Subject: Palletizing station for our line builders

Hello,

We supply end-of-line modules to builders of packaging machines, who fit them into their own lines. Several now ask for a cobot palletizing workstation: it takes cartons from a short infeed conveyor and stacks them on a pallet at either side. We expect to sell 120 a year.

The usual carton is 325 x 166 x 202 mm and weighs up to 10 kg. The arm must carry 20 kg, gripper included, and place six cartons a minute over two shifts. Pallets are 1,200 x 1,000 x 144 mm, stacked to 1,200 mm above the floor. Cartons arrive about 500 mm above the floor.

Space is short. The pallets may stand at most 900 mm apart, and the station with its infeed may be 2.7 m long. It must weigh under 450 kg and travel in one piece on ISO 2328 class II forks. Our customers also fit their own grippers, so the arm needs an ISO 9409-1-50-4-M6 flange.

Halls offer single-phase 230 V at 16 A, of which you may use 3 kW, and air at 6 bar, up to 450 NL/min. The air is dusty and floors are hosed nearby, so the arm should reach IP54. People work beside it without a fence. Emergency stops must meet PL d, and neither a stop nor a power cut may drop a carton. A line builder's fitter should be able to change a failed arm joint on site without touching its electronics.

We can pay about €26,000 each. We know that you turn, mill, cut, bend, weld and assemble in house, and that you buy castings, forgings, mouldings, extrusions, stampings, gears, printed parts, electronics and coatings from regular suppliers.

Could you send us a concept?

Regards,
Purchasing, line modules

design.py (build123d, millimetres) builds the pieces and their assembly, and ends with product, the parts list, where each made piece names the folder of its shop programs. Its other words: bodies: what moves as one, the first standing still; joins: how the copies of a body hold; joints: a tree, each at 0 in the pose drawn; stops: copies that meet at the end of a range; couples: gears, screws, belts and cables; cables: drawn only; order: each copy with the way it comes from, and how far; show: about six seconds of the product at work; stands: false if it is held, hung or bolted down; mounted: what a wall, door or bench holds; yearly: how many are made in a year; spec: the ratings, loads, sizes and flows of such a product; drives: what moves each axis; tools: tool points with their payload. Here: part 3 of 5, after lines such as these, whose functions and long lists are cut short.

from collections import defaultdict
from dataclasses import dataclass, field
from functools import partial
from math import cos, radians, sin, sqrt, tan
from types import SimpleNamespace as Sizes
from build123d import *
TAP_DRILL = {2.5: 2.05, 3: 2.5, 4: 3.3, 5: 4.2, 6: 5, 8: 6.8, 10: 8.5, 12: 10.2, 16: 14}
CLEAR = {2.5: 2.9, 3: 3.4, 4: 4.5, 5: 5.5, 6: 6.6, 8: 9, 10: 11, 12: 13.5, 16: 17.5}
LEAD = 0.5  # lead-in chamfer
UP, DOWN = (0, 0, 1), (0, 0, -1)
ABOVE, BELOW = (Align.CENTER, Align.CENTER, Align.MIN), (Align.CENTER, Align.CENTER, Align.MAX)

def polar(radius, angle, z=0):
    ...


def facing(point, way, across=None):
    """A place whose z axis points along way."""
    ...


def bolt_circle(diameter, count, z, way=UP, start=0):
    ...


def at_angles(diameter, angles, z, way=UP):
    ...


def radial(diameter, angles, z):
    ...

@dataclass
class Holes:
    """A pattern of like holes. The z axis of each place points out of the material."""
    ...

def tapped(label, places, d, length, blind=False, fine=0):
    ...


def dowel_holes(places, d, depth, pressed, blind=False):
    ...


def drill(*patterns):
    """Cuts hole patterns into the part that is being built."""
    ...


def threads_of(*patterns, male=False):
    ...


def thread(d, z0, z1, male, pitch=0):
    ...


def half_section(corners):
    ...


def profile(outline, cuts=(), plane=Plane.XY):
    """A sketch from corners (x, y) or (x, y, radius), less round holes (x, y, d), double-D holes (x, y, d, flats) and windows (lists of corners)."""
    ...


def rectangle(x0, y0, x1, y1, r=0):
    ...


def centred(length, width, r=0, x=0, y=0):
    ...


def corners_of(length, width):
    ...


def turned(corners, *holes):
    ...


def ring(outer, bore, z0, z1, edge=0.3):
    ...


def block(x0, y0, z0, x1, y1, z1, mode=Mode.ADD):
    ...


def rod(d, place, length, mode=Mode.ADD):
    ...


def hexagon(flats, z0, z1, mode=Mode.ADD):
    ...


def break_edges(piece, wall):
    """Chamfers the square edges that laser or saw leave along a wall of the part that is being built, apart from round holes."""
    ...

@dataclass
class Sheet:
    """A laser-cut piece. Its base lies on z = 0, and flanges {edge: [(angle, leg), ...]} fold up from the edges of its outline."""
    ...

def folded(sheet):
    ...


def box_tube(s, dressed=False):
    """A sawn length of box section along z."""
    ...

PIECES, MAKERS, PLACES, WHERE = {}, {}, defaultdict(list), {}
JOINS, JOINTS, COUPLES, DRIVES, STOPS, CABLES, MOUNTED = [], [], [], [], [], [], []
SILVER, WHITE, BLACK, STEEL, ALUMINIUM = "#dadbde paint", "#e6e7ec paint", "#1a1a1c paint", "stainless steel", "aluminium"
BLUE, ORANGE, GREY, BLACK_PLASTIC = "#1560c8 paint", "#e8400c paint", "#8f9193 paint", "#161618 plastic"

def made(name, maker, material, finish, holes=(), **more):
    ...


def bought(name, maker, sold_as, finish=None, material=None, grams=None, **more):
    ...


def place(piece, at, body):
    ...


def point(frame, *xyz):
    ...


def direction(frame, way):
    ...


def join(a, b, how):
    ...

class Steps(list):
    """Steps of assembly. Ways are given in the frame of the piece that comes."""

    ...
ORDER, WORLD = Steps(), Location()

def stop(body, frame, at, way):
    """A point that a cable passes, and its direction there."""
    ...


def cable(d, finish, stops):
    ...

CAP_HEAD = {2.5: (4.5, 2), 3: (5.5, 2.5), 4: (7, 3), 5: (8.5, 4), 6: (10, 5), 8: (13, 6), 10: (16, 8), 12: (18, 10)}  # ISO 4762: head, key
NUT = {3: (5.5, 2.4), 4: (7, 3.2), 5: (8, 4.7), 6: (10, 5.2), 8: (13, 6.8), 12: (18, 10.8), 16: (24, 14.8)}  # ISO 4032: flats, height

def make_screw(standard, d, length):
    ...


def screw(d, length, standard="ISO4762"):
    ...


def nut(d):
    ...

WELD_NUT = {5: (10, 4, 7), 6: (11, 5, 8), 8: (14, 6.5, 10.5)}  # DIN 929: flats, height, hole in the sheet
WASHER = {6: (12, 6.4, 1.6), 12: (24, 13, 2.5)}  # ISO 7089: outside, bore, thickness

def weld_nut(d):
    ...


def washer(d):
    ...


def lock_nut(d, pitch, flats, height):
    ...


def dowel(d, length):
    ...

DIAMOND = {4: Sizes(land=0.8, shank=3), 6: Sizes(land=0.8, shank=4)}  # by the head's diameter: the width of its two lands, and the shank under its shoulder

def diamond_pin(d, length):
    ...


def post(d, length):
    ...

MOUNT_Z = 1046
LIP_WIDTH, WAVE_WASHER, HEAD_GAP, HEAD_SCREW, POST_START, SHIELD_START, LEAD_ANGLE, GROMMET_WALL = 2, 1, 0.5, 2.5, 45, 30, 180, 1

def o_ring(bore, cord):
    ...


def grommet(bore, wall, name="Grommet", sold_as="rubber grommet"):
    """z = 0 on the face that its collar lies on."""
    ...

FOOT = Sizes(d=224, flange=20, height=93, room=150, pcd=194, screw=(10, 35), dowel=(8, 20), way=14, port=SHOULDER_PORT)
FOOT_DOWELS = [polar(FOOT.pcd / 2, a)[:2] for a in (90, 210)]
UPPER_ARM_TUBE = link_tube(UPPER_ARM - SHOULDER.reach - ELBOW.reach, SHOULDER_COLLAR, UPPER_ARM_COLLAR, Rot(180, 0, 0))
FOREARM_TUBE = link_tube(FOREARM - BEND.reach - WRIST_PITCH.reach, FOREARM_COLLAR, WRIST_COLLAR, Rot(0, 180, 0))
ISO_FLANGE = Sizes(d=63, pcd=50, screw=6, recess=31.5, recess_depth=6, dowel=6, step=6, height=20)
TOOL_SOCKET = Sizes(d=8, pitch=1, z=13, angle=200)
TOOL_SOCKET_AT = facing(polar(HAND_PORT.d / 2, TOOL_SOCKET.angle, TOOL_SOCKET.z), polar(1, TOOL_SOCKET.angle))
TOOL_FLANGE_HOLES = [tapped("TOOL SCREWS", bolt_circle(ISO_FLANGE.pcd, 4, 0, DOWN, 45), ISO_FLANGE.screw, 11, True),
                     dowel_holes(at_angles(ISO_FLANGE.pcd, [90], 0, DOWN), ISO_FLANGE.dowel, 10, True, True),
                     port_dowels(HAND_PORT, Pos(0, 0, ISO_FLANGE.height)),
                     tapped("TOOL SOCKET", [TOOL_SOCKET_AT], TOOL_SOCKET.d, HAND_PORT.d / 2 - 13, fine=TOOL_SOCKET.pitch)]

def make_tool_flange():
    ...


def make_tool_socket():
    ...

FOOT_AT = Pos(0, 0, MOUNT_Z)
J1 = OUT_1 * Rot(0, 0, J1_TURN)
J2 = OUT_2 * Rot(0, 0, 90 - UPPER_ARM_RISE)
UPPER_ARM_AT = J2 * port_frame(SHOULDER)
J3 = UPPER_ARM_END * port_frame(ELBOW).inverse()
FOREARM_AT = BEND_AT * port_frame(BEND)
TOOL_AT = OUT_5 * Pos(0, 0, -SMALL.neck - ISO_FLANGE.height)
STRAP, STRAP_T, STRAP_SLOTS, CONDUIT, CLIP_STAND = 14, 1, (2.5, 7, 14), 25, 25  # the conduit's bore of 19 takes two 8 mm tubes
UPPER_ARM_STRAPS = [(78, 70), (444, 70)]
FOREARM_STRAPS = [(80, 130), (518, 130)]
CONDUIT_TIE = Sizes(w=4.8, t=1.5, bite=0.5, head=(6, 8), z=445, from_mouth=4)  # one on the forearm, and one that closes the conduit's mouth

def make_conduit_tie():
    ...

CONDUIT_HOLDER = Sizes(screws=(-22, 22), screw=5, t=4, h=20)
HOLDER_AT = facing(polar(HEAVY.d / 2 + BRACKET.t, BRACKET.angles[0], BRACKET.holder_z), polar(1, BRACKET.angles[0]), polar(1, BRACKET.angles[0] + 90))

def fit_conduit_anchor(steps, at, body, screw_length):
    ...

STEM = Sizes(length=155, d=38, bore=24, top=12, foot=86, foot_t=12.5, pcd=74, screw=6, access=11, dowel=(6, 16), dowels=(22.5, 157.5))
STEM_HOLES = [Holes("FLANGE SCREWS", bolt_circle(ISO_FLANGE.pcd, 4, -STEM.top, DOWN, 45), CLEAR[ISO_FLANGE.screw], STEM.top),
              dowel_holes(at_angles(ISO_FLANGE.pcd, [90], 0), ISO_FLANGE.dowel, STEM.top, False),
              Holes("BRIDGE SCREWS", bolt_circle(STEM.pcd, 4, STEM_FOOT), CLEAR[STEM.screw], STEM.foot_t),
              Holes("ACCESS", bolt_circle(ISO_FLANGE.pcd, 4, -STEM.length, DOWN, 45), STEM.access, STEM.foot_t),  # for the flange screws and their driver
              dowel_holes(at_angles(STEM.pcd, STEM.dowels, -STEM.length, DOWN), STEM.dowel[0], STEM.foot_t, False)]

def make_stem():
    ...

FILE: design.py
BAR = Sizes(w=114, h=45, length=276, pitch=138, round=8, slot=33, channel=16, channel_at=(16, -19), chamber=(91, -41, -31.5), fitting_y=-122, port_y=-54, plate=11, gasket=1, squeezed=0.85, foam=20)
SLOT = Sizes(mouth=6.5, lip=2, w=11.5, depth=7)
END_SCREWS = [(sx * 50, z) for sx in (-1, 1) for z in (-9, -37)]
CHANNELS = [(sx * BAR.channel_at[0], BAR.channel_at[1]) for sx in (1, -1)]  # ejector, release air
SUCTION = [(x, y) for x in (-39, -13, 13, 39) for y in range(-108, 109, 54)]
AIR_THREAD, EXHAUST_THREAD, VALVE, CHANNEL_PORT, FOAM_SLOT, END_SCREW = (10, 1), (16, 1), 8, 7.5, (16, 42), (5, 16)
# The ejector goes in from the rear and lies between the end of its seat and the rear plate. The seat is stepped, so that neither O-ring passes a cross hole. seats: bore, depth, and the O-ring's depth
EJECTOR = Sizes(length=100, waist=14, nozzle=4, exhaust=12, cord=2, seats=((18, 100.5, 95), (20, 89, 8)), ports=(54, 108))
EJECTOR_AT = facing((CHANNELS[0][0], BAR.length / 2, CHANNELS[0][1]), (0, 1, 0))
# The side void beside the ejector is a gallery for its air: a groove in the front plate joins the two, and a tube behind joins both bars' galleries
GALLERY, AIR_GROOVE = (40, BAR.channel_at[1]), (6, 3)


def bar_outline():
    x, w = BAR.slot, BAR.w / 2
    grooves = [p for z in (-27, -17) for p in ((w, z - 1.5), (w - 1.5, z - 1.5), (w - 1.5, z + 1.5), (w, z + 1.5))]
    slot = [(x + SLOT.mouth / 2, 0), (x + SLOT.mouth / 2, -SLOT.lip), (x + SLOT.w / 2, -SLOT.lip), (x + SLOT.w / 2, -SLOT.depth)]
    half = [(w, -BAR.h, 1), *grooves, (w, 0, BAR.round), *slot, *[(2 * x - a, b) for a, b in slot[::-1]]]
    return half + [(-c[0], *c[1:]) for c in half[::-1]]


def bar_voids():
    side = [(28, -29, 2), (53, -29, 2), (53, -14, 2), (45, -14, 1), (45, -9.5, 1), (28, -9.5, 2)]
    return [rectangle(-BAR.chamber[0] / 2, BAR.chamber[1], BAR.chamber[0] / 2, BAR.chamber[2], 1), side, [(-x, z, r) for x, z, r in side[::-1]],
            *[(x, z, BAR.channel) for x, z in CHANNELS], *[(x, z, TAP_DRILL[END_SCREW[0]]) for x, z in END_SCREWS]]


BAR_HOLES = [Holes("CHECK VALVES", [facing((x, y, -BAR.h), DOWN) for x, y in SUCTION], VALVE, BAR.h + BAR.chamber[1] + 0.5, reamed=True),
             Holes("CHANNEL PORTS", [facing((x, y, BAR.chamber[2]), DOWN) for x, y in ((-13, BAR.port_y), *[(13, y) for y in EJECTOR.ports])], CHANNEL_PORT, 8),
             tapped("FITTINGS", [Pos(x, BAR.fitting_y, 0) for x, _ in CHANNELS], AIR_THREAD[0], 12, fine=AIR_THREAD[1]),
             tapped("END SCREWS", [facing((x, sy * BAR.length / 2, z), (0, sy, 0)) for sy in (-1, 1) for x, z in END_SCREWS], END_SCREW[0], 13),
             *[Holes("EJECTOR", [EJECTOR_AT], d, depth, True, countersink=d + 1.5, reamed=True) for d, depth, _ in EJECTOR.seats]]


def make_vacuum_bar():
    with BuildPart() as piece:
        extrude(profile(bar_outline(), bar_voids(), Plane.XZ), BAR.length / 2, both=True)
        drill(*BAR_HOLES)
    return piece.part


END_WAIST = Sizes(depth=1.5, z=(-32, -27, -19, -14), round=8)  # each side is drawn in between its two screws
END_SIDE = [(BAR.w / 2, -BAR.h, 3), *[(BAR.w / 2 - inward * END_WAIST.depth, z, END_WAIST.round) for inward, z in zip((0, 1, 1, 0), END_WAIST.z)], (BAR.w / 2, 0, BAR.round)]
END_OUTLINE = END_SIDE + [(-x, z, r) for x, z, r in END_SIDE[::-1]]
END_PLATE_HOLES = [Holes("SCREWS", [Pos(x, z, BAR.plate) for x, z in END_SCREWS], CLEAR[END_SCREW[0]], BAR.plate, counterbore=(9.5, 5.5)),
                   tapped("PORTS", [Pos(x, z, BAR.plate) for x, z in CHANNELS], AIR_THREAD[0], BAR.plate, fine=AIR_THREAD[1])]
REAR_PLATE_HOLES = [END_PLATE_HOLES[0], tapped("LINK PORTS", [Pos(-x, z, BAR.plate) for x, z in (CHANNELS[1], GALLERY)], AIR_THREAD[0], BAR.plate, fine=AIR_THREAD[1]),
                    tapped("EXHAUST", [Pos(-CHANNELS[0][0], CHANNELS[0][1], BAR.plate)], EXHAUST_THREAD[0], BAR.plate, fine=EXHAUST_THREAD[1])]
END_GASKET = Sheet(BAR.gasket, END_OUTLINE)
END_GASKET.cuts["base"] += [(x, z, CLEAR[END_SCREW[0]]) for x, z in END_SCREWS] + [(x, z, 14) for x, z in CHANNELS] + [(sx * GALLERY[0], GALLERY[1], 10) for sx in (-1, 1)]
FOAM = Sheet(BAR.foam, centred(BAR.w, BAR.length + 2 * (BAR.squeezed + BAR.plate), 4))
FOAM.cuts["base"] += [centred(*FOAM_SLOT, 7, x, y) for x, y in SUCTION]
BAR_SCREWS = [(sx * BAR.pitch / 2 + dx, y) for sx in (-1, 1) for dx in (-BAR.slot, BAR.slot) for y in (-42, 42)]
BRIDGE = Sheet(8, centred(BAR.pitch + BAR.w, 110, 4))
BRIDGE.cuts["base"] += [(x, y, CLEAR[6]) for x, y in BAR_SCREWS] + [(p.position.X, p.position.Y, STEM.access) for p in STEM_HOLES[3].places]
# A round dowel and a diamond pin, whose lands lie across the line between the two, locate the stem
BRIDGE.holes += [tapped("STEM", bolt_circle(STEM.pcd, 4, BRIDGE.t), STEM.screw, BRIDGE.t),
                 *[dowel_holes(at_angles(STEM.pcd, [angle], BRIDGE.t), d, BRIDGE.t, True) for angle, d in zip(STEM.dowels, (STEM.dowel[0], DIAMOND[STEM.dowel[0]].shank))]]
BAR_TOP = -STEM.length - BRIDGE.t
CARTON = Sizes(w=166, length=325, h=202, x=87, y=-25, wall=4, tape=(48, 25, 0.2))


def make_end_plate():
    with BuildPart() as piece:
        extrude(profile(END_OUTLINE), BAR.plate)
        with BuildSketch():
            SlotCenterPoint(((CHANNELS[0][0] + GALLERY[0]) / 2, GALLERY[1]), GALLERY, AIR_GROOVE[0])
        extrude(amount=AIR_GROOVE[1], mode=Mode.SUBTRACT)
        drill(*END_PLATE_HOLES)
    return piece.part


def make_rear_end_plate():
    with BuildPart() as piece:
        extrude(profile(END_OUTLINE), BAR.plate)
        drill(*REAR_PLATE_HOLES)
    return piece.part


def make_end_gasket():
    return folded(END_GASKET)


def make_foam_pad():
    return folded(FOAM)


def make_bridge_plate():
    return folded(BRIDGE)


def make_slot_nut():
    with BuildPart() as piece:
        block(-5.5, -9, -SLOT.depth + 0.3, 5.5, 9, -SLOT.lip)
        block(-3.1, -9, -SLOT.lip, 3.1, 9, -0.3)
        Cylinder(3, SLOT.depth, align=BELOW, mode=Mode.SUBTRACT)
    return piece.part


def make_push_fitting(d=AIR_THREAD[0], stud=7):
    with BuildPart() as piece:
        revolve(half_section([(6, -stud), (d, -stud, 0.5), (d, 0), (13, 0), (13, 15, 1), (8, 15), (8, 4), (6, 4)]), Axis.Z)
        hexagon(d + 4, 0, 6)
        rod(6, Pos(0, 0, 0), 6, Mode.SUBTRACT)
        rod(8, Pos(0, 0, 4), 6, Mode.SUBTRACT)
    return piece.part


def make_port_plug():
    with BuildPart() as piece:
        revolve(half_section([(0, -8), (AIR_THREAD[0], -8, 0.5), (AIR_THREAD[0], 0), (0, 0)]), Axis.Z)
        hexagon(5, -4, 0, Mode.SUBTRACT)
    return piece.part


def make_ejector():
    """Exhaust at z = 0, suction ports round its waist, nozzle at the far end."""
    e, (nose, tail) = EJECTOR, EJECTOR.seats
    groove = lambda d, _, z: [(d - 0.1, 0.7 * e.cord - z), (d - 1.5 * e.cord, 0.7 * e.cord - z), (d - 1.5 * e.cord, -0.7 * e.cord - z), (d - 0.1, -0.7 * e.cord - z)]
    corners = [(e.exhaust, 0), (tail[0] - 0.1, 0, LEAD), *groove(*tail), (tail[0] - 0.1, -2 * tail[2]), (e.waist, -2 * tail[2] - 3), (e.waist, 2 - tail[1]), (nose[0] - 0.1, -tail[1] - 1),
               *groove(*nose), (nose[0] - 0.1, -e.length, LEAD), (e.nozzle, -e.length)]
    return turned(corners, Holes("", [p for z in (-32, -48, -64) for p in radial(e.waist, (90, 270), z)], 6, e.waist / 2))


def make_silencer():
    d, bore = EXHAUST_THREAD[0], EJECTOR.exhaust
    return turned([(bore, -8), (d, -8, LEAD), (d, 0), (d + 4, 0), (d + 4, 5), (d + 2, 5), (d, 28), (0, 28), (0, 25), (bore, 25)])


def make_carton():
    with BuildPart() as piece:
        Box(CARTON.w, CARTON.length, CARTON.h, align=BELOW)
        with Locations((0, 0, -CARTON.wall)):
            Box(CARTON.w - 2 * CARTON.wall, CARTON.length - 2 * CARTON.wall, CARTON.h - 2 * CARTON.wall, align=BELOW, mode=Mode.SUBTRACT)
        block(-0.5, -CARTON.length / 2, -CARTON.wall, 0.5, CARTON.length / 2, 0, Mode.SUBTRACT)  # where the flaps meet
        width, down, t = CARTON.tape
        with Locations(*[(0, side * (CARTON.length + t) / 2, z) for side in (-1, 1) for z in (0, down - CARTON.h)]):
            Box(width, t, down, align=BELOW)  # the ends of the tape
    return piece.part


def sheet_piece(name, sheet, material, finish):
    return made(name, globals()["make_" + name.lower().replace(" ", "_")], material, finish, sheet.holes)


def build_bar(at, blanked):
    male = lambda size, length: [thread(size[0], 0, -length, True, size[1])]
    fitting = bought("Push-in fitting", make_push_fitting, "push-in fitting M10 x 1 for 8 mm tube", "nickel", "brass", threads=male(AIR_THREAD, 7))
    plug = bought("Port plug", make_port_plug, "taper screw plug M10 x 1", "brass", "brass", threads=male(AIR_THREAD, 8))
    silencer = bought("Silencer", make_silencer, "sintered silencer M16 x 1", "brass", "sintered bronze", threads=male(EXHAUST_THREAD, 8))
    valve = bought("Check valve", partial(turned, [(3, 0), (VALVE + 0.03, 0), (VALVE + 0.03, 7, 0.5), (1.5, 7), (5, 5), (5, 1.5)]), "ball check valve insert 8 mm for area grippers", "brass", "brass")
    slot_nut = bought("Slot nut", make_slot_nut, "slot nut M6 for a 6 mm slot", "zinc steel", "steel", threads=[thread(6, -0.3, 0.3 - SLOT.depth, False)])
    end_screw = bought("End screw", partial(make_screw, "ISO4762", *END_SCREW), "ISO4762 M{}x{}".format(*END_SCREW), "brass")
    steps, cartridge = Steps(), Steps()
    bar = steps.put(made("Vacuum bar", make_vacuum_bar, "aluminium 6063-T6", ALUMINIUM, BAR_HOLES), at, "tool")
    for copy in steps.each(valve, at, [p * Rot(180, 0, 0) for p in BAR_HOLES[0].places], "tool"):
        join(copy, bar, "press")
    steps[-1]["from"] = direction(at, DOWN)
    sold = "three-stage vacuum ejector cartridge 20 mm with non-return flaps, 6 bar, 200 NL/min, -75 kPa"
    cartridge.put(bought("Ejector", make_ejector, sold, "#3b6fb0 plastic", "PA6-GF30", 25), at * EJECTOR_AT, "tool")
    for (d, _, z), way in zip(EJECTOR.seats, (DOWN, UP)):
        cartridge.put(o_ring(round(d - 1.5 * EJECTOR.cord), EJECTOR.cord), at * EJECTOR_AT * Pos(0, 0, -z), "tool", way, 20)
    steps.group(f"{'far' if blanked else 'near'} ejector", cartridge, at * EJECTOR_AT, UP, 120)
    for y in (42, -42):
        steps.step([place(slot_nut, at * Pos(x, y, 0), "tool") for x in (-BAR.slot, BAR.slot)], at, (0, -1, 0), 200)
    for sy, name, maker, holes, fitted in ((-1, "End plate", make_end_plate, END_PLATE_HOLES, [plug]), (1, "Rear end plate", make_rear_end_plate, REAR_PLATE_HOLES, [fitting, silencer])):
        end = at * facing((0, sy * BAR.length / 2, 0), (0, sy, 0), (-sy, 0, 0))
        steps.put(sheet_piece("End gasket", END_GASKET, "rubber NBR", "black rubber"), end, "tool")
        plate = end * Pos(0, 0, BAR.squeezed)
        steps.put(made(name, maker, "aluminium 6061-T6", BLUE, holes), plate, "tool")
        steps.each(end_screw, plate, holes[0].seats, "tool")
        for piece, ports in zip(fitted, holes[1:]):
            steps.each(piece, plate, ports.places, "tool")
    inlets = steps.each(fitting, at, BAR_HOLES[2].places, "tool")
    if blanked:
        stopper = bought("Blanking plug", partial(turned, [(0, 4), (8, 4, 0.5), (8, 15), (11, 15), (11, 20, 1), (0, 20)]), "blanking plug for an 8 mm push-in fitting", "#1e9be0 plastic", "PA6")
        for copy, inlet in zip(steps.each(stopper, at, BAR_HOLES[2].places, "tool"), inlets):
            join(copy, inlet, "press")  # the fitting's collet grips it
    join(steps.put(sheet_piece("Foam pad", FOAM, "foam", "#111111 rubber"), at * Pos(0, 0, -BAR.h - BAR.foam), "tool", DOWN), bar, "glue")
    return steps

def build_gripper():
    """Stem, bridge, tool flange and bars, in the order in which a straight driver reaches their screws. Gives the steps and the tool flange."""
    steps, flange_steps, bars = Steps(), Steps(), [TOOL_AT * Pos(side * BAR.pitch / 2, 0, BAR_TOP) for side in (1, -1)]
    bridge = steps.put(sheet_piece("Bridge plate", BRIDGE, "aluminium 6061-T6", "#4a4b4e paint"), TOOL_AT * Pos(0, 0, BAR_TOP), "tool")
    for pin, angle in zip((dowel, diamond_pin), STEM.dowels):
        join(steps.put(pin(*STEM.dowel), TOOL_AT * Pos(polar(STEM.pcd / 2, angle, BAR_TOP)), "tool"), bridge, "press")
    steps.put(made("Stem", make_stem, "aluminium 6061-T6", ALUMINIUM), TOOL_AT, "tool")
    steps.each(screw(STEM.screw, 20), TOOL_AT, STEM_HOLES[2].places, "tool", STEM.length + 20)
    flange = flange_steps.put(made("Tool flange", make_tool_flange, "aluminium 6061-T6", ALUMINIUM, TOOL_FLANGE_HOLES), TOOL_AT, "tool")
    join(flange_steps.put(dowel(ISO_FLANGE.dowel, 16), TOOL_AT * Pos(0, ISO_FLANGE.pcd / 2, -7), "tool", DOWN), flange, "press")
    socket = bought("Tool socket", make_tool_socket, "M8 panel socket, 4 pins, keyed, 24 V 2 A and RS-485", "nickel", "brass", threads=[thread(TOOL_SOCKET.d, 0, -12, True, TOOL_SOCKET.pitch)])
    flange_steps.put(socket, TOOL_AT * TOOL_SOCKET_AT, "tool")
    steps.group("tool flange", flange_steps, TOOL_AT, UP, 60)
    steps.each(screw(ISO_FLANGE.screw, 20), TOOL_AT, STEM_HOLES[0].places, "tool", STEM.length + 30)
    for at, which in zip(bars, ("near", "far")):
        steps.group(f"{which} bar", build_bar(at, which == "far"), at, DOWN, 60)
    steps.each(washer(6), TOOL_AT, [Pos(x, y, -STEM.length) for x, y in BAR_SCREWS], "tool")
    steps.each(screw(6, 16), TOOL_AT, [Pos(x, y, WASHER[6][2] - STEM.length) for x, y in BAR_SCREWS], "tool")
    lay_tubes(bars)
    return steps, flange


CONDUIT_MOUTH = ((-118, -62, -108), (0.85, 0.45, -0.2))  # its place beside the stem, and the way it points


def tie_conduit():
    tie = bought("Conduit tie", make_conduit_tie, f"cable tie {CONDUIT_TIE.w} x 160", BLACK_PLASTIC, "PA6")
    ORDER.wind(tie, FOREARM_AT * Rot(0, 0, FOREARM_STRAPS[0][1]) * Pos(FOREARM_TUBE.d / 2 + CLIP_STAND, 0, CONDUIT_TIE.z) * Rot(0, 0, 150), "forearm", "tied")
    ORDER.wind(tie, TOOL_AT * facing(*CONDUIT_MOUTH) * Pos(0, 0, -CONDUIT_TIE.from_mouth) * Rot(0, 0, 90), "tool", "tied")


def lay_tubes(bars):
    # The tubes behind the bars: one takes the air on to the far ejector, the other joins the vacuum chambers
    rear = BAR.length / 2 + BAR.squeezed + BAR.plate + 15
    for (x, z), finish, back, sag in ((GALLERY, "black rubber", 30, 0), (CHANNELS[1], "#1446b4 rubber", 24, 36)):
        middle = [stop("tool", at, (x - side * 38, rear + back, z - sag), (-1, 0, 0)) for at, side in zip(bars, (1, -1))]
        cable(8, finish, [stop("tool", bars[0], (x, rear, z), (0, 1, 0)), *middle, stop("tool", bars[1], (x, rear, z), (0, -1, 0))])
    # The conduit runs round the retractor's sheave, out through the trumpet to the holder on the base joint, round the shoulder and along the arm; the two air tubes leave it at its mouth
    clips = lambda body, frame, t, straps: [stop(body, frame * Rot(0, 0, a), (t.d / 2 + CLIP_STAND, 0, z), UP) for z, a in straps]
    (mouth, outward), outlet = CONDUIT_MOUTH, Pos(*CONDUIT_OUTLET, CABINET.top)
    cable(CONDUIT, "black rubber", [
        stop("station", WORLD, CONDUIT_END, DOWN), *[stop("retractor", RETRACTOR.at, polar(SHEAVE.pitch / 2, a, LOOP_Z), polar(1, a + 90)) for a in range(180, 361, 45)],
        stop("station", outlet, (0, 0, 0), UP), stop("station", outlet, (13, -21, 62), (0.4, -0.65, 0.65)), *[stop("shoulder", J1 * HOLDER_AT, (0, way * CONDUIT_HOLDER.h / 2, CLIP_STAND), (0, 1, 0)) for way in (-1, 1)],
        stop("shoulder", J1, (15, 130, 122), (1, 0.05, 0)), stop("shoulder", J1, (118, 114, 42), (0.65, -0.3, -0.7)),
        stop("upper arm", J2, (-108, 48, 70), (0, -0.1, 1)), stop("upper arm", J2, (-117, 14, 190), (0, -0.8, 0.6)), stop("upper arm", J2, (-79, -90, 182), (0.65, -0.65, -0.4)), stop("upper arm", J2, (55, -115, 122), (1, 0.05, -0.3)),
        *clips("upper arm", UPPER_ARM_AT, UPPER_ARM_TUBE, UPPER_ARM_STRAPS),
        stop("upper arm", J3, (50, 106, 70), (-1, 0.1, -0.45)), stop("upper arm", J3, (-64, 84, -35), (-0.7, -0.45, -0.7)),
        stop("forearm", FOREARM_AT, (-57, 71, -60), (-0.1, 0.1, 1)), *clips("forearm", FOREARM_AT, FOREARM_TUBE, sorted([*FOREARM_STRAPS, (CONDUIT_TIE.z, FOREARM_STRAPS[0][1])])),
        stop("tool", TOOL_AT, (-222, -115, 145), (-0.1, -0.8, -0.6)), stop("tool", TOOL_AT, (-238, -198, 30), (0, 0, -1)), stop("tool", TOOL_AT, (-212, -140, -72), (0.45, 0.8, -0.45)),
        stop("tool", TOOL_AT, mouth, outward)])
    for (x, _), finish, lift in zip(CHANNELS, ("#f04a14 rubber", "#1446b4 rubber"), (4, -4)):
        cable(8, finish, [stop("tool", TOOL_AT, (mouth[0], mouth[1], mouth[2] + lift), outward), stop("tool", bars[0], (x - 60, BAR.fitting_y + 32, 66 + 2 * lift), (1, -0.7, 0)), stop("tool", bars[0], (x, BAR.fitting_y, 15), DOWN)])


def pick_carton():
    carton = bought("Carton", make_carton, "corrugated carton 325 x 166 x 202", "#c98f5c plastic", "card", prop=True)
    ORDER.put(carton, TOOL_AT * Pos(CARTON.x, CARTON.y, BAR_TOP - BAR.h - BAR.foam), "tool", (0, -1, 0), 600)


# ================================================================ the floor base and the column
DECK = Sizes(top=180, w=670, front=-700, rear=870, t=5, depth=70)
BEAM_X, CROSS_Y, FORK_Y, FEET_Y = 290, 190, (-135, 375), (-600, 760)
BEAM_H = DECK.depth - DECK.t
BEAM_Z, DECK_Y = DECK.top - DECK.t - BEAM_H / 2, (DECK.front + DECK.rear) / 2
UNDERSIDE = DECK.top - DECK.depth
LONG_BEAM = Sizes(w=BEAM_H, h=BEAM_H, wall=5, r=8, length=DECK.rear - DECK.front - 30, holes=[Holes("FEET", [facing((0, BEAM_H / 2, y - DECK_Y), (0, 1, 0)) for y in FEET_Y], 18, 5)])
CROSS_BEAM = Sizes(w=BEAM_H, h=BEAM_H, wall=5, r=8, length=2 * BEAM_X - BEAM_H, holes=[])
FORK_TUBE = Sizes(w=140, h=60, wall=4, r=6, length=DECK.w, holes=[])  # takes an ISO 2328 class II fork, 100 x 40
COLUMN = Sizes(w=200, h=200, wall=8, r=16, holes=[])
PLATE_T, COLUMN_BOLT, GUSSET_X = 20, (12, 40), 72
SEAT_T = 25
SEAT_Z = SEAT_T - 0.4  # the mounting plate, as ground
COLUMN.length = MOUNT_Z - DECK.top - PLATE_T - SEAT_Z
COLUMN_Z = DECK.top + PLATE_T + COLUMN.length / 2
COLUMN_BOLTS = [(x, y) for x in (-110, -35, 35, 110) for y in (-130, 130)]
ANCHOR = Sizes(d=12, reach=70, lug=(40, 10), depth=70, proud=30)  # a hard stop at full reach would lift a base that only stands

# The column carries a short rail in front, and behind it the conduit's retractor
SHORT_RAIL, SHORT_RAIL_AT = Sizes(length=180, screws=(-75, 75)), facing((0, -COLUMN.h / 2, 620), (0, -1, 0), (1, 0, 0))
# A sheave on a guided weight hangs in the conduit's loop, and draws it back with 22 N. A full turn of J1 either way takes 620 mm of the 680 that it gives.
# The retractor's x runs across the column, y up and z away from it; two screw heads stop the carriage
RETRACTOR = Sizes(at=facing((-20, COLUMN.h / 2, 470), (0, 1, 0), (-1, 0, 0)), travel=340, rail=15, rail_pitch=60, rail_screw=(4, 16), carriage=(34, 60, 28), carriage_y=50, weight_screw=(4, 25), stop_screw=(8, 10), post=70)
LOOP_Z = RETRACTOR.post + CLIP_STAND
GUIDE_ENDS = (RETRACTOR.carriage_y - RETRACTOR.carriage[1] // 2, RETRACTOR.carriage_y + RETRACTOR.carriage[1] // 2 + RETRACTOR.travel)
GUIDE_RAIL_HOLES = Holes("", [Pos(0, y, RETRACTOR.rail) for y in range(GUIDE_ENDS[0] + 20, GUIDE_ENDS[1], RETRACTOR.rail_pitch)], CLEAR[RETRACTOR.rail_screw[0]], RETRACTOR.rail, counterbore=(7.5, 5.3))
CARRIAGE_HOLES = tapped("", [Pos(x, RETRACTOR.carriage_y + y, RETRACTOR.carriage[2]) for x, y in corners_of(26, 26)], RETRACTOR.weight_screw[0], 6.5)
RETRACTOR_STOPS = [Pos(12, y + way * CAP_HEAD[RETRACTOR.stop_screw[0]][0] / 2, 0) for y, way in zip(GUIDE_ENDS, (-1, 1))]
SHEAVE = Sizes(pitch=150, rim=170, w=32, pin=15, collar=25, stud=(12, 18), z=LOOP_Z - RETRACTOR.carriage[2] - PLATE_T)
SHEAVE.faces = (SHEAVE.z - SHEAVE.w / 2, SHEAVE.z + SHEAVE.w / 2)
RETRACTOR_WEIGHT = Sheet(PLATE_T, centred(90, 260, 10))
RETRACTOR_WEIGHT.holes.append(Holes("CARRIAGE", [Pos(p.position.X, p.position.Y, PLATE_T) for p in CARRIAGE_HOLES.places], CLEAR[RETRACTOR.weight_screw[0]], PLATE_T))
RETRACTOR_WEIGHT.tap("SHEAVE", SHEAVE.stud[0], UP, (0, 0, PLATE_T))
ANCHOR_AT = RETRACTOR.at * Pos(-SHEAVE.pitch / 2, RETRACTOR.travel + 90, 0)  # the conduit's fixed end stands on two posts
CONDUIT_END, CONDUIT_OUTLET = point(ANCHOR_AT, 0, CONDUIT_HOLDER.h, LOOP_Z), point(RETRACTOR.at, SHEAVE.pitch / 2, 0, LOOP_Z)[:2]
COLUMN.holes += [tapped(label, [Pos(0, 0, -COLUMN_Z) * at * p for p in places], d, COLUMN.wall) for label, at, places, d in (
    ("RAIL", SHORT_RAIL_AT, [Pos(x, 0, 0) for x in SHORT_RAIL.screws], 4), ("CONDUIT", ANCHOR_AT, [Pos(x, 0, 0) for x in CONDUIT_HOLDER.screws], CONDUIT_HOLDER.screw),
    ("GUIDE", RETRACTOR.at * Pos(0, 0, -RETRACTOR.rail), GUIDE_RAIL_HOLES.places, RETRACTOR.rail_screw[0]), ("STOPS", RETRACTOR.at, RETRACTOR_STOPS, RETRACTOR.stop_screw[0]))]
DECK_GLAND = (0, -270, DECK.top)  # inside the cabinet

DECK_SHEET = Sheet(DECK.t, centred(DECK.w - 4 * DECK.t, DECK.rear - DECK.front - 4 * DECK.t), {k: [(90, DECK.depth - 2 * DECK.t)] for k in range(4)}, DECK.t, facing((0, DECK_Y, DECK.top), DOWN, (1, 0, 0)),
                   relief=1, dressed=True)
DECK_SHEET.pierce(CLEAR[COLUMN_BOLT[0]], *[(x, y, DECK.top) for x, y in COLUMN_BOLTS])
DECK_SHEET.pierce(20.5, DECK_GLAND)
COLUMN_PAD = Sheet(15, centred(CROSS_BEAM.length - 40, 2 * CROSS_Y - BEAM_H, 3), at=Pos(0, 0, DECK.top - DECK.t - 15))
COLUMN_PAD.tap("COLUMN", COLUMN_BOLT[0], UP, *[(x, y, DECK.top - DECK.t) for x, y in COLUMN_BOLTS])
FOOT_PAD = Sheet(20, centred(45, 80, 3))
FOOT_PAD.tap("FOOT", 16, UP, (0, 0, FOOT_PAD.t))
COLUMN_FOOT = Sheet(PLATE_T, centred(270, 310, 10), at=Pos(0, 0, DECK.top))
COLUMN_FOOT.holes.append(Holes("BOLTS", [Pos(x, y, PLATE_T) for x, y in COLUMN_BOLTS], CLEAR[COLUMN_BOLT[0]], PLATE_T))
GUSSET = Sheet(8, [(12, 0), (50, 0), (50, 15), (12, 150), (0, 150), (0, 12)])

# The mounting plate stands through the cabinet's top, and carries the arm and its connector box. It is ground flat, drilled and reamed after welding;
# the column's wall runs under the arm's screws and dowels, so their holes are blind and end in the plate
MOUNT_OUTLINE = (-118, -235, 118, 130)
BOX = Sizes(w=172, front=-227, rear=-119, h=54, t=1.5, posts=[(-65, -173), (65, -173)], post=4, way=(-30, -190), terminals=(0, -165))
BOX_TOP = MOUNT_Z + BOX.h
MOUNT_PLATE = Sheet(SEAT_T, rectangle(*MOUNT_OUTLINE, 4), at=Pos(0, 0, MOUNT_Z - SEAT_Z))
MOUNT_PLATE.pierce(30, (*BOX.way, MOUNT_Z), (0, 0, MOUNT_Z))
TERMINAL_SCREWS = [(BOX.terminals[0] + dx, BOX.terminals[1]) for dx in (-30, 30)]
SEAT_HOLES = [Holes("ARM", bolt_circle(FOOT.pcd, 6, SEAT_Z), FOOT.screw[0], 20.5, True, thread=17.5), dowel_holes([Pos(x, y, SEAT_Z) for x, y in FOOT_DOWELS], FOOT.dowel[0], FOOT.dowel[1] / 2 + 2, True, True),
              tapped("CONNECTOR BOX", [Pos(x, y, SEAT_Z) for x, y in BOX.posts + TERMINAL_SCREWS], BOX.post, 12, True)]
CONNECTOR_BOX = Sheet(BOX.t, centred(BOX.w - 4 * BOX.t, BOX.rear - BOX.front - 4 * BOX.t), {k: [(90, BOX.h - 2 * BOX.t)] for k in range(4)}, BOX.t, facing((0, (BOX.front + BOX.rear) / 2, BOX_TOP), DOWN, (1, 0, 0)))
CONNECTOR_BOX.pierce(CLEAR[BOX.post], *[(x, y, BOX_TOP) for x, y in BOX.posts])
BOX_OUTLET = (0, BOX.rear, MOUNT_Z + FOOT.flange / 2)
CONNECTOR_BOX.pierce(FOOT.way + 2 * GROMMET_WALL, BOX_OUTLET)
BOX_SOCKET = (BOX.w / 2, -200, MOUNT_Z + 26)
CONNECTOR_BOX.window(1, *[(BOX_SOCKET[0], BOX_SOCKET[1] + a, BOX_SOCKET[2] + b) for a, b, _ in centred(20, 28)])

SENSOR_BLOCK = Sizes(w=96, h=22, bore=40, screws=corners_of(74, 74), screw=(4, 20), at=(278, -224), cell=(8, 38), pin=(6, 24), pin_at=(-18, 32))
PHOTOCELL = Sizes(length=32, w=12, h=12, screws=(-9, 9), screw=(3, 20))
SENSOR_BLOCK_OUTLINE = centred(SENSOR_BLOCK.w, SENSOR_BLOCK.w, 6)
SENSOR_BLOCK_HOLES = [Holes("SCREWS", [Pos(x, y, SENSOR_BLOCK.h) for x, y in SENSOR_BLOCK.screws], CLEAR[SENSOR_BLOCK.screw[0]], SENSOR_BLOCK.h, counterbore=(8, 6.2)),
                      tapped("PHOTOCELL", [Pos(SENSOR_BLOCK.cell[0] + x, SENSOR_BLOCK.cell[1], SENSOR_BLOCK.h) for x in PHOTOCELL.screws], PHOTOCELL.screw[0], 10, True),
                      dowel_holes([Pos(*SENSOR_BLOCK.pin_at, SENSOR_BLOCK.h)], SENSOR_BLOCK.pin[0], SENSOR_BLOCK.h, True)]
SENSOR_BLOCKS = [Pos(sx * SENSOR_BLOCK.at[0], SENSOR_BLOCK.at[1], DECK.top) * Rot(0, 0, 90 - 90 * sx) for sx in (1, -1)]
DECK_SHEET.tap("SENSOR BLOCKS", SENSOR_BLOCK.screw[0], UP, *[point(at, x, y, 0) for at in SENSOR_BLOCKS for x, y in SENSOR_BLOCK.screws])

# The bar's free end stands on a levelling foot, since people step on it
PALLET_STOP = Sizes(front=-580, y=-590, bolts=(-73, 73), bolt=(8, 16), access=15, cell=(10, 50), foot=100)
PALLET_RAIL = Sizes(w=BEAM_H, h=BEAM_H, wall=5, r=8, length=180)
PALLET_BAR = Sizes(w=BEAM_H, h=BEAM_H, wall=5, r=8, length=300, holes=[Holes("FOOT", [facing((-BEAM_H / 2, 0, PALLET_STOP.foot), (-1, 0, 0))], 18, 5)])
PALLET_RAIL.holes = [*[Holes(label, [facing((side * BEAM_H / 2, 0, z), (side, 0, 0)) for z in PALLET_STOP.bolts], d, PALLET_RAIL.wall) for label, side, d in (("BOLTS", -1, CLEAR[PALLET_STOP.bolt[0]]), ("ACCESS", 1, PALLET_STOP.access))],
                     tapped("PHOTOCELL", [facing((PALLET_STOP.cell[0] + x, BEAM_H / 2, side * PALLET_STOP.cell[1]), (0, 1, 0)) for x in PHOTOCELL.screws for side in (-1, 1)], PHOTOCELL.screw[0], PALLET_RAIL.wall)]
PALLET_BOLTS = [(sx * DECK.w / 2, PALLET_STOP.y + y, BEAM_Z) for sx in (1, -1) for y in PALLET_STOP.bolts]
PALLET_CELLS = [facing((sx * ((DECK.w + BEAM_H) / 2 + PALLET_STOP.cell[0]), PALLET_STOP.y + PALLET_STOP.cell[1], UNDERSIDE), DOWN, (sx, 0, 0)) for sx in (1, -1)]
DECK_SHEET.pierce(WELD_NUT[PALLET_STOP.bolt[0]][2], *PALLET_BOLTS)


def make_pallet_rail():
    return box_tube(PALLET_RAIL, dressed=True)


def make_pallet_bar():
    return box_tube(PALLET_BAR, dressed=True)


def make_deck():
    return folded(DECK_SHEET)


def make_long_beam():
    return box_tube(LONG_BEAM, dressed=True)


def make_cross_beam():
    return box_tube(CROSS_BEAM)


def make_fork_tube():
    return box_tube(FORK_TUBE, dressed=True)


def make_column_pad():
    return folded(COLUMN_PAD)


def make_foot_pad():
    return folded(FOOT_PAD)


def make_column():
    return box_tube(COLUMN)


def make_column_foot():
    return folded(COLUMN_FOOT)


def make_gusset():
    return folded(GUSSET)


def make_mounting_plate():
    with BuildPart() as piece:
        add(folded(MOUNT_PLATE))
        split(bisect_by=Plane.XY.offset(SEAT_Z), keep=Keep.BOTTOM)
        break_edges(piece, SEAT_Z)
        drill(*SEAT_HOLES)
    return piece.part


def make_connector_box():
    return folded(CONNECTOR_BOX)


def make_sensor_block():
    with BuildPart() as piece:
        extrude(profile(SENSOR_BLOCK_OUTLINE, [(0, 0, SENSOR_BLOCK.bore)]), SENSOR_BLOCK.h)
        drill(*SENSOR_BLOCK_HOLES)
    return piece.part


def cased(length, width, height, holes=(), r=1):
    """The outside of a bought unit in a case, standing on z = 0."""
    with BuildPart() as piece:
        extrude(profile(centred(length, width, r)), height)
        drill(*holes)
    return piece.part


def make_photocell():
    with BuildPart() as piece:
        add(cased(PHOTOCELL.length, PHOTOCELL.w, PHOTOCELL.h, [Holes("", [Pos(x, 0, PHOTOCELL.h) for x in PHOTOCELL.screws], CLEAR[PHOTOCELL.screw[0]], PHOTOCELL.h)]))
        rod(9, facing((PHOTOCELL.length / 2, 0, PHOTOCELL.h / 2), (1, 0, 0)), 2)  # lens
    return piece.part


def fit_photocell(steps, at):
    steps.put(bought("Photocell", make_photocell, "diffuse photoelectric sensor, 24 V, PNP", "#a9abae plastic", "ABS", 20), at)
    steps.each(screw(*PHOTOCELL.screw), at, [Pos(x, 0, PHOTOCELL.h) for x in PHOTOCELL.screws])


def make_levelling_foot(d, pad, height, anchored):
    with BuildPart() as piece:
        revolve(half_section([(0, 0), (pad, 0), (pad, 8), (2 * d, 18), (d, 20), (d, height, 1), (0, height)]), Axis.Z)
        if anchored:
            width, t = ANCHOR.lug
            extrude(profile(rectangle(0, -width / 2, ANCHOR.reach + width / 2, width / 2, 12), [(ANCHOR.reach, 0, CLEAR[ANCHOR.d])]), t)
    return piece.part


def make_floor_anchor():
    """The stud from the floor up; its cone and clip down in the concrete are left out"""
    return turned([(0, 0), (ANCHOR.d, 0), (ANCHOR.d, ANCHOR.proud, 1), (0, ANCHOR.proud)])


def fit_foot(steps, d, pad, x, y, under, reach, anchored=False, name="Levelling foot"):
    """An anchored foot's lug points outward, where a drill stands clear of the deck."""
    height, at, lug = under + reach, Pos(x, y, 0) * Rot(0, 0, 180 * (x < 0)), f", swivelling, with a lug for an M{ANCHOR.d} floor anchor" if anchored else ""
    foot = bought(f"{name} M{d}", partial(make_levelling_foot, d, pad, height, anchored), f"levelling foot M{d} x {height}, pad {pad}{lug}", "blackened steel", "steel", threads=[thread(d, 20, height, True)])
    steps.put(nut(d), Pos(x, y, under - NUT[d][1]), way=DOWN)
    copy = steps.put(foot, at, way=DOWN, travel=under)
    if anchored:
        MOUNTED.append(copy)
    return at


def fit_anchor(at):
    anchor = bought("Floor anchor", make_floor_anchor, f"wedge anchor M{ANCHOR.d}, set {ANCHOR.depth} deep in concrete", "zinc steel", "steel", threads=[thread(ANCHOR.d, 0, ANCHOR.proud, True)])
    MOUNTED.append(ORDER.put(anchor, at * Pos(ANCHOR.reach, 0, 0), travel=ANCHOR.depth + ANCHOR.proud))
    ORDER.put(washer(ANCHOR.d), at * Pos(ANCHOR.reach, 0, ANCHOR.lug[1]), travel=30)
    ORDER.put(nut(ANCHOR.d), at * Pos(ANCHOR.reach, 0, ANCHOR.lug[1] + WASHER[ANCHOR.d][2]), travel=30)


def fit_pallet_stop(sx, cell):
    steps, at = Steps(), facing((sx * (DECK.w + BEAM_H) / 2, PALLET_STOP.y, BEAM_Z), (0, sx, 0), (sx, 0, 0))
    rail = steps.put(tube_piece("Pallet rail", PALLET_RAIL), at)
    bar = steps.put(tube_piece("Pallet bar", PALLET_BAR), facing((sx * (DECK.w / 2 + BEAM_H + PALLET_BAR.length / 2), PALLET_STOP.front - BEAM_H / 2, BEAM_Z), (sx, 0, 0), UP))
    join(bar, rail, "weld")
    (x, y, _), under = point(WHERE[bar], 0, 0, PALLET_STOP.foot), UNDERSIDE - FOOT_PAD.t
    join(steps.put(sheet_piece("Foot pad", FOOT_PAD, "mild steel S235", BLACK), Pos(x, y, under) * Rot(0, 0, 90), way=DOWN), bar, "weld")
    fit_foot(steps, 16, 60, x, y, under, 40, name="Pallet stop foot")
    fit_photocell(steps, cell)
    ORDER.group(f"{'right' if sx > 0 else 'left'} pallet stop", steps, at, (1, 0, 0), 60)
    ORDER.each(screw(*PALLET_STOP.bolt), at, [p * Pos(0, 0, -PALLET_RAIL.wall) * Rot(180, 0, 0) for p in PALLET_RAIL.holes[0].places], travel=90)


def guide_outline(play=0):
    """The rail's section, with a raceway in each side."""
    w, h = RETRACTOR.rail / 2 + play, RETRACTOR.rail + play
    half = [(w, 0), (w, 7), (w - 2, 9), (w, 11), (w, h)]
    return half + [(-x, z) for x, z in half[::-1]]


def make_guide_rail():
    with BuildPart() as piece:
        extrude(profile(guide_outline(), plane=Plane.XZ.offset(-GUIDE_ENDS[0])), GUIDE_ENDS[1] - GUIDE_ENDS[0], dir=(0, 1, 0))
        drill(GUIDE_RAIL_HOLES)
    return piece.part


def make_guide_carriage():
    width, length, height = RETRACTOR.carriage
    with BuildPart() as piece:
        block(-width / 2, GUIDE_ENDS[0], 4.3, width / 2, GUIDE_ENDS[0] + length, height)
        extrude(profile(guide_outline(0.05), plane=Plane.XZ), GUIDE_ENDS[1], dir=(0, 1, 0), mode=Mode.SUBTRACT)
        drill(CARRIAGE_HOLES)
    return piece.part


def make_retractor_weight():
    return folded(RETRACTOR_WEIGHT)


def make_sheave_pin():
    s, (z0, z1) = SHEAVE, SHEAVE.faces
    with BuildPart() as piece:
        revolve(half_section([(0, -s.stud[1]), (s.stud[0], -s.stud[1], 1), (s.stud[0], 0), (s.collar, 0), (s.collar, z0 - 0.1), (s.pin, z0 - 0.1), (s.pin, z1 + 0.1), (s.collar, z1 + 0.1), (s.collar, z1 + 6, 1), (0, z1 + 6)]), Axis.Z)
        hexagon(8, z1, z1 + 6, Mode.SUBTRACT)
    return piece.part


def make_sheave():
    s, (z0, z1) = SHEAVE, SHEAVE.faces
    with BuildPart() as piece:
        revolve(half_section(ring(s.rim, s.pin + 0.1, z0, z1, LEAD)), Axis.Z)
        with BuildSketch(Plane.XZ):
            SlotCenterPoint((s.rim / 2, s.z), (s.pitch / 2 + 0.5, s.z), CONDUIT + 1)
        revolve(axis=Axis.Z, mode=Mode.SUBTRACT)
    return piece.part


def fit_retractor():
    at, slide, wheel = RETRACTOR.at, "retractor", "retractor sheave"
    sold = f"linear ball guide size {RETRACTOR.rail}, rail {GUIDE_ENDS[1] - GUIDE_ENDS[0]:g} long, with one carriage"
    _, carriage = ORDER.unit([(bought("Guide rail", make_guide_rail, sold, STEEL, "steel", 580), "station"), (bought("Guide carriage", make_guide_carriage, sold, STEEL, "steel", 180, threads=threads_of(CARRIAGE_HOLES)), slide)], at)
    ORDER.each(screw(*RETRACTOR.rail_screw), at, GUIDE_RAIL_HOLES.seats[1:])
    ORDER.each(screw(*RETRACTOR.rail_screw), at, GUIDE_RAIL_HOLES.seats[:1])
    ORDER[-1]["aside"] = {carriage: [0, 0, RETRACTOR.rail_pitch]}  # it is pushed up off the lowest hole
    ends = ORDER.each(screw(*RETRACTOR.stop_screw), at, RETRACTOR_STOPS)
    weight = at * Pos(0, 0, RETRACTOR.carriage[2])
    ORDER.put(sheet_piece("Retractor weight", RETRACTOR_WEIGHT, "mild steel S235", BLACK), weight, slide)
    ORDER.each(screw(*RETRACTOR.weight_screw), at, [p * Pos(0, 0, RETRACTOR_WEIGHT.t) for p in CARRIAGE_HOLES.places], slide)
    sold = f"hose guide pulley {SHEAVE.rim} mm for {CONDUIT} mm, on ball bearings, with a stand-off pin M{SHEAVE.stud[0]}"
    ORDER.unit([(bought("Sheave pin", make_sheave_pin, sold, "zinc steel", "steel", 200, threads=[thread(SHEAVE.stud[0], 0, -SHEAVE.stud[1], True)]), slide),
                (bought("Sheave", make_sheave, sold, "#e8e8e8 plastic", "PA6", 600), wheel)], weight * Pos(0, 0, RETRACTOR_WEIGHT.t))
    JOINTS.extend([{"name": slide, "type": "slide", "on": "station", "moves": slide, "at": point(at, 0, RETRACTOR.carriage_y, RETRACTOR.rail / 2), "axis": list(UP), "range": [0, RETRACTOR.travel], "holds_by": "load"},
                   {"name": wheel, "type": "hinge", "on": slide, "moves": wheel, "at": point(at, 0, 0, LOOP_Z), "axis": direction(at, UP)}])
    STOPS.extend({"joint": slide, "at": end, "between": [carriage, head]} for end, head in zip((0, RETRACTOR.travel), ends))


EARTH_STUD, EARTH_POINTS = (6, 16), []  # each clamps one earth wire's lug under a toothed washer


def weld_earth_stud(steps, at, on, body="station"):
    d, length = EARTH_STUD
    stud = bought("Earth stud", partial(turned, [(0, 0), (16, 0), (16, 2), (d, 2), (d, length, 0.5), (0, length)]), f"earthing weld stud M{d} x {length} with contact flange, coppered", "copper", "mild steel S235", threads=[thread(d, 2, length, True)])
    join(steps.put(stud, at, body, travel=20), on, "weld")
    EARTH_POINTS.append((at, body))


def fit_earth_nut(steps, at, body):
    steps.put(bought("Toothed washer", partial(turned, ring(11, 6.4, 0, 0.7, 0.1)), "toothed lock washer M6, DIN 6797", "zinc steel", "spring steel"), at * Pos(0, 0, 2), body, travel=20)
    steps.put(nut(EARTH_STUD[0]), at * Pos(0, 0, 2.7), body, travel=20)


def make_snap_in(length, width, rim, proud, depth, wall, pocket):
    """A bought part that snaps into a window of a sheet; z = 0 on the sheet's face."""
    with BuildPart() as piece:
        extrude(profile(centred(length + 2 * rim, width + 2 * rim, 2)), proud)
        extrude(profile(centred(length - 0.3, width - 0.3, 1)), -depth)
        for sy in (-1, 1):
            barb = [(sy * (width / 2 - 0.5), -wall), (sy * (width / 2 + 0.4), -wall), (sy * (width / 2 - 0.5), -wall - 4)]
            extrude(profile(barb, plane=Plane.YZ), length / 4, both=True)
        extrude(profile(centred(length - 3, width - 3, 1), plane=Plane.XY.offset(proud)), -pocket, mode=Mode.SUBTRACT)
    return piece.part


def gland_corners(d, bore):
    return [(d + 7, 0), (d + 7, 5), (d + 2, 5), (d + 2, 9), (d + 6, 9), (d + 6, 25, 4), (bore, 25)]


def necked(name, sold_as, finish, d, pitch, reach, corners, material="PA6"):
    """A bought part with a threaded neck, which goes through a sheet."""
    return bought(name, partial(turned, [(corners[-1][0], -reach), (d, -reach, 0.5), (d, 0), *corners]), sold_as, finish, material, threads=[thread(d, 0, -reach, True, pitch)])


def tube_piece(name, tube, finish=BLACK):
    return made(name, globals()["make_" + name.lower().replace(" ", "_")], "mild steel S235", finish, tube.holes)


def build_base():
    steel = lambda name, sheet: sheet_piece(name, sheet, "mild steel S235", BLACK)
    along_y, along_x = lambda *p: facing(p, (0, 1, 0), (1, 0, 0)), lambda *p: facing(p, (1, 0, 0), (0, 1, 0))
    base, column = Steps(), Steps()
    deck = base.put(steel("Deck", DECK_SHEET), DECK_SHEET.at)
    for copy in base.each(weld_nut(PALLET_STOP.bolt[0]), WORLD, [facing(p, (-p[0], 0, 0), UP) * Pos(0, 0, DECK.t) for p in PALLET_BOLTS], travel=20):
        join(copy, deck, "weld")
    join(base.put(steel("Column pad", COLUMN_PAD), COLUMN_PAD.at, way=DOWN, travel=100), deck, "weld")
    beams = [base.put(tube_piece("Long beam", LONG_BEAM), along_y(sx * BEAM_X, DECK_Y, BEAM_Z), way=(0, 1, 0), travel=100) for sx in (-1, 1)]
    for y in (-CROSS_Y, CROSS_Y):
        cross = base.put(tube_piece("Cross beam", CROSS_BEAM), along_x(0, y, BEAM_Z), way=(0, -1, 0), travel=100)
        for other in (*beams, deck):
            join(cross, other, "weld")
    for y in FORK_Y:
        fork = base.put(tube_piece("Fork tube", FORK_TUBE), along_x(0, y, UNDERSIDE - FORK_TUBE.h / 2), way=(0, -1, 0))
        for beam in beams:
            join(fork, beam, "weld")
    for sx, beam in zip((-1, 1), beams):
        join(beam, deck, "weld")
        for y in FEET_Y:
            join(base.put(steel("Foot pad", FOOT_PAD), Pos(sx * BEAM_X, y, UNDERSIDE - FOOT_PAD.t), way=DOWN), beam, "weld")
    ORDER.extend(base)
    for at in [fit_foot(ORDER, 16, 80, sx * BEAM_X, y, UNDERSIDE - FOOT_PAD.t, 40, True) for sx in (-1, 1) for y in FEET_Y]:
        fit_anchor(at)
    for sx, cell in zip((1, -1), PALLET_CELLS):
        fit_pallet_stop(sx, cell)
    ORDER.put(necked("Deck gland", "cable gland M20 x 1.5 with strain relief and a seal for three cables", "#c4c6c8 plastic", 20, 1.5, 12, gland_corners(20, 11)), Pos(DECK_GLAND))
    ORDER.put(lock_nut(20, 1.5, 27, 5), facing(DECK_GLAND, DOWN) * Pos(0, 0, DECK.t), travel=90)

    foot = column.put(steel("Column foot", COLUMN_FOOT), COLUMN_FOOT.at)
    tube = column.put(tube_piece("Column", COLUMN), Pos(0, 0, COLUMN_Z))
    join(tube, foot, "weld")
    for sy in (-1, 1):
        for x in (-GUSSET_X, GUSSET_X):
            gusset = column.put(steel("Gusset", GUSSET), facing((x - sy * GUSSET.t / 2, sy * COLUMN.h / 2, DECK.top + PLATE_T), (sy, 0, 0), (0, sy, 0)), way=(1, 1, 0))
            join(gusset, foot, "weld")
            join(gusset, tube, "weld")
    plate = column.put(made("Mounting plate", make_mounting_plate, "mild steel S235", BLACK, SEAT_HOLES), MOUNT_PLATE.at)
    join(plate, tube, "weld")
    weld_earth_stud(column, facing((COLUMN.w / 2, 40, 780), (1, 0, 0)), tube)  # on the doors' side, away from the conduit's loop
    fit_earth_nut(column, *EARTH_POINTS[-1])
    column.each(post(CONDUIT_HOLDER.screw, RETRACTOR.post), ANCHOR_AT, [Pos(x, 0, 0) for x in CONDUIT_HOLDER.screws])
    fit_conduit_anchor(column, ANCHOR_AT * Pos(0, 0, RETRACTOR.post), "station", 12)
    fit_rail(column, "Short rail", SHORT_RAIL, SHORT_RAIL_AT, SHORT_RAIL_UNITS)
    ORDER.group("column", column, WORLD, UP, 100)
    for sy in (-1, 1):
        ORDER.each(screw(*COLUMN_BOLT), COLUMN_FOOT.at, [p for p in COLUMN_FOOT.holes[0].places if p.position.Y * sy > 0], then=[(0, sy * 200, 0)])
    fit_retractor()
    for copy in ORDER.each(dowel(*FOOT.dowel), FOOT_AT, [Pos(x, y, -FOOT.dowel[1] / 2) for x, y in FOOT_DOWELS]):
        join(copy, plate, "press")
    for at in SENSOR_BLOCKS:
        holder = ORDER.put(made("Sensor block", make_sensor_block, "aluminium 6061-T6", ALUMINIUM, SENSOR_BLOCK_HOLES), at)
        join(ORDER.put(dowel(*SENSOR_BLOCK.pin), at * Pos(*SENSOR_BLOCK.pin_at, SENSOR_BLOCK.h - 10)), holder, "press")
        ORDER.each(screw(*SENSOR_BLOCK.screw), at, SENSOR_BLOCK_HOLES[0].seats)
        fit_photocell(ORDER, at * Pos(*SENSOR_BLOCK.cell, SENSOR_BLOCK.h))


def build_connector_box():
    ears = Holes("", [Pos(x - BOX.terminals[0], 0, 18) for x, _ in TERMINAL_SCREWS], CLEAR[BOX.post], 18)
    at = Pos(*BOX.terminals, MOUNT_Z)
    ORDER.put(bought("Arm connector", partial(cased, 74, 28, 18, [ears]), "keyed plug-in connector block, 2 x 65 A and 6 signal poles", "#2e8b4e plastic", "PA6 V0", 70), at)
    ORDER.each(screw(BOX.post, 25), at, ears.places)
    ORDER.each(post(BOX.post, BOX.h - BOX.t), WORLD, [Pos(x, y, MOUNT_Z) for x, y in BOX.posts])
    steps = Steps()
    box = steps.put(sheet_piece("Connector box", CONNECTOR_BOX, "steel DC01", BLACK), CONNECTOR_BOX.at)
    join(steps.put(grommet(FOOT.way, BOX.t), facing(BOX_OUTLET, (0, 1, 0))), box, "snap")
    ORDER.group("connector box", steps, WORLD, UP, 70)
    ORDER.each(bought("Box screw", partial(make_screw, "ISO7380", 4, 10), "ISO7380 M4x10", "blackened steel"), WORLD, [Pos(x, y, BOX_TOP) for x, y in BOX.posts])
    socket = bought("Service socket", partial(make_snap_in, 28, 20, 2, 3, 10, BOX.t, 6), "snap-in bus service socket", "#eef0f0 plastic", "PA6 V0", 10)
    join(ORDER.put(socket, facing(BOX_SOCKET, (1, 0, 0), UP)), box, "snap")
    cable(3, "#7a3fa0 rubber", [stop("station", Pos(BOX_SOCKET), (-10, 0, 0), (-1, 0, 0)), stop("station", at, (28, -16, 34), (-0.5, 1, 0)), stop("station", at, (18, 0, 18), DOWN)])


# ================================================================ the cabinet
CABINET = Sizes(w=340, front=-320, rear=845, top=1040, ridge=657, slope=47, t=1.5, r=2, foot=22)
SIDE_X, FOLD = CABINET.w / 2, CABINET.t + CABINET.r
EAVES = CABINET.top - (CABINET.rear - CABINET.ridge) * tan(radians(CABINET.slope))
setback = lambda angle: FOLD * tan(radians(angle / 2))
SLOPE_LENGTH = (CABINET.rear - CABINET.ridge) / cos(radians(CABINET.slope))
SLOPE_AT = Pos(0, CABINET.ridge, CABINET.top) * Rot(-CABINET.slope, 0, 0)
HOOD_FOOT = DECK.top + FOLD + 0.5
on_front, on_top = lambda x, z: (x, CABINET.front, z), lambda x, y: (x, y, CABINET.top)
front_place = lambda x, z: facing(on_front(x, z), (0, -1, 0), (1, 0, 0))

# The hood is one strip: front wall, top, slope and rear wall
HOOD = Sheet(CABINET.t, rectangle(CABINET.t - SIDE_X, setback(CABINET.slope) - CABINET.ridge, SIDE_X - CABINET.t, -CABINET.front - FOLD),
             {0: [(CABINET.slope, SLOPE_LENGTH - setback(CABINET.slope) - setback(90 - CABINET.slope)), (90 - CABINET.slope, EAVES - setback(90 - CABINET.slope) - HOOD_FOOT)], 2: [(90, CABINET.top - FOLD - HOOD_FOOT)]},
             CABINET.r, facing((0, 0, CABINET.top), DOWN, (1, 0, 0)))
PLATE_GAP, BUTTON_HOLE, TAPPING_SCREW, PILOT = 2, 22.5, (2.9, 6.5), 2.2
KNOBS = [(62, 520), (80, 625)]
TRUMPET = Sizes(thread=(32, 1.5), reach=10, bore=CONDUIT + 2, flare=62, angle=75, wall=3, collar=(44, 4))  # the conduit slides out over its flare, behind the foot
STOP_BUTTON, RELEASE_BUTTON, SCREEN, SCREEN_AT = (120, 70), (120, 190), (190, 136), (-35, 140)  # on the slope

AIR_INLET, CABLE_OUTLET, REGULATOR_AT = (92, 478), (127, 292), (0, 672)
MAINS_INLET = (-40, CABINET.rear, 260)
RATING_PLATE = Sheet(1, centred(150, 104, 3), at=front_place(-2, 866), dressed=True)
ACCESS_COVER = Sheet(CABINET.t, centred(196, 200, 3), at=front_place(2, 332))
REGULATOR_SCREWS = [(REGULATOR_AT[0] + dx, REGULATOR_AT[1]) for dx in (-22, 22)]
HOOD.window(5, *[on_top(x, y) for x, y, _ in rectangle(*[v + PLATE_GAP * (1 if v > 0 else -1) for v in MOUNT_OUTLINE])])
HOOD.pierce(BUTTON_HOLE, *[on_top(*k) for k in KNOBS], *[point(SLOPE_AT, *button, 0) for button in (STOP_BUTTON, RELEASE_BUTTON)])
HOOD.pierce(TRUMPET.thread[0] + 0.5, on_top(*CONDUIT_OUTLET))
HOOD.window(1, *[point(SLOPE_AT, x, y, 0) for x, y, _ in centred(*SCREEN, 0, *SCREEN_AT)])
HOOD.window(8, *[point(ACCESS_COVER.at, x, y, 0) for x, y, _ in centred(156, 160)])
HOOD.pierce(14.5, on_front(*AIR_INLET))
HOOD.pierce(25.5, on_front(*CABLE_OUTLET))
HOOD.pierce(20.5, MAINS_INLET)
HOOD.pierce(CLEAR[5], *[on_front(*p) for p in REGULATOR_SCREWS])
for cover, screws in ((RATING_PLATE, corners_of(140, 94)), (ACCESS_COVER, corners_of(178, 180))):
    cover.cuts["base"] += [(x, y, 3.2) for x, y in screws]
    HOOD.pierce(PILOT, *[point(cover.at, x, y, 0) for x, y in screws])


def side_sheet(side):
    """A side wall with its foot flange; its x runs along the cabinet and its y up."""
    corners = [(CABINET.front, DECK.top + FOLD), (CABINET.rear, DECK.top + FOLD), (CABINET.rear, EAVES, FOLD), (CABINET.ridge, CABINET.top, FOLD), (CABINET.front, CABINET.top, FOLD)]
    outline = [(-side * c[0], *c[1:]) for c in corners]
    return Sheet(CABINET.t, outline if side < 0 else [outline[1], outline[0], *outline[:1:-1]], {0: [(90, CABINET.foot)]}, CABINET.r, facing((side * SIDE_X, 0, 0), (-side, 0, 0), (0, -side, 0)), dressed=True)


DOOR_SIDE, BLIND_SIDE = side_sheet(1), side_sheet(-1)
CABINET_SCREW = (5, 8)
CABINET_SCREWS = [(sx * (SIDE_X - 16), y, DECK.top) for sx in (1, -1) for y in (-250, 260, 780)]
for side in (DOOR_SIDE, BLIND_SIDE):
    side.pierce(CLEAR[CABINET_SCREW[0]], *[p for p in CABINET_SCREWS if p[0] * side.at.position.X > 0])
SILL_BOLT = (SIDE_X, -95, 198)  # under the front door
DOOR_SIDE.pierce(CLEAR[8], SILL_BOLT)
DECK_SHEET.tap("CABINET", CABINET_SCREW[0], UP, *CABINET_SCREWS)

# Doors: flush pans, hinged on the middle post. Their openings, as (y, z); way: toward the free edge
DOOR_GAP, DOOR_DEPTH, HINGE_Z, LOCK_Z, HANDLE = 3, 18.5, (265, 600, 940), (380, 810), (86, 20)
HINGE = Sizes(leaf=21, h=50, t=5, screw=(4, 6), holes=(14, 15))
LOCK = Sizes(d=19, flats=16, head=23, proud=4, depth=21.6, core=12, tongue=55, t=3, ramp=(8, 4))
DOOR_STOP = Sizes(leg=20, wall=3, z=(350, 835))
FRONT_DOOR = Sizes(name="Front door", way=-1, hinge=236.5, edge=-268, lock=-210, handle=(-188, 597), opening=[(-268, 218), (238, 218), (238, 1002), (-268, 1002)])
REAR_DOOR = Sizes(name="Rear door", way=1, hinge=279.5, edge=818, lock=760, handle=(747, 600), opening=[(278, 218), (818, 218), (818, 790), (620, 1002), (278, 1002)])


def inset(corners, by):
    """A polygon that runs anticlockwise, drawn in on all sides."""
    points, out = [Vector(c) for c in corners], []
    for k, p in enumerate(points):
        a, b = (Vector(UP).cross(d.normalized()) for d in (p - points[k - 1], points[(k + 1) % len(points)] - p))
        out.append(tuple(p + (a + b) * (by / (1 + a.dot(b))))[:2])
    return out


on_side = lambda y, z: (SIDE_X, y, z)
for door in (FRONT_DOOR, REAR_DOOR):
    flat = [(-y, z) for y, z in inset(door.opening, DOOR_GAP + FOLD)][::-1]
    door.sheet = Sheet(CABINET.t, flat, {k: [(90, DOOR_DEPTH - FOLD)] for k in range(len(flat))}, CABINET.r, DOOR_SIDE.at, relief=1.5)
    DOOR_SIDE.window(2, *[on_side(*c) for c in door.opening])
    for sheet, way in ((door.sheet, door.way), (DOOR_SIDE, -door.way)):
        sheet.pierce(CLEAR[HINGE.screw[0]], *[on_side(door.hinge + way * HINGE.holes[0], z + s * HINGE.holes[1]) for z in HINGE_Z for s in (-1, 1)])
    door.sheet.pierce(LOCK.d + 0.3, *[on_side(door.lock, z) for z in LOCK_Z], flats=LOCK.flats + 0.3)
    door.sheet.window(1, *[on_side(y, z) for y, z, _ in centred(*HANDLE[::-1], 0, *door.handle)])

HINGE_POST = Sheet(4, rectangle(FRONT_DOOR.hinge + 5, 230, REAR_DOOR.hinge - 5, 980), at=facing((SIDE_X - CABINET.t - 4, 0, 0), (1, 0, 0), (0, 1, 0)))
HINGE_POST.tap("HINGES", HINGE.screw[0], (1, 0, 0), *[(SIDE_X - CABINET.t, door.hinge - door.way * HINGE.holes[0], z + s * HINGE.holes[1]) for door in (FRONT_DOOR, REAR_DOOR) for z in HINGE_Z for s in (-1, 1)])

PANEL_POST, PANEL_CORNERS = (6, 15), [(y, z) for y in (315, 775) for z in (255, 765)]
PANEL_X = CABINET.t - SIDE_X + PANEL_POST[1]
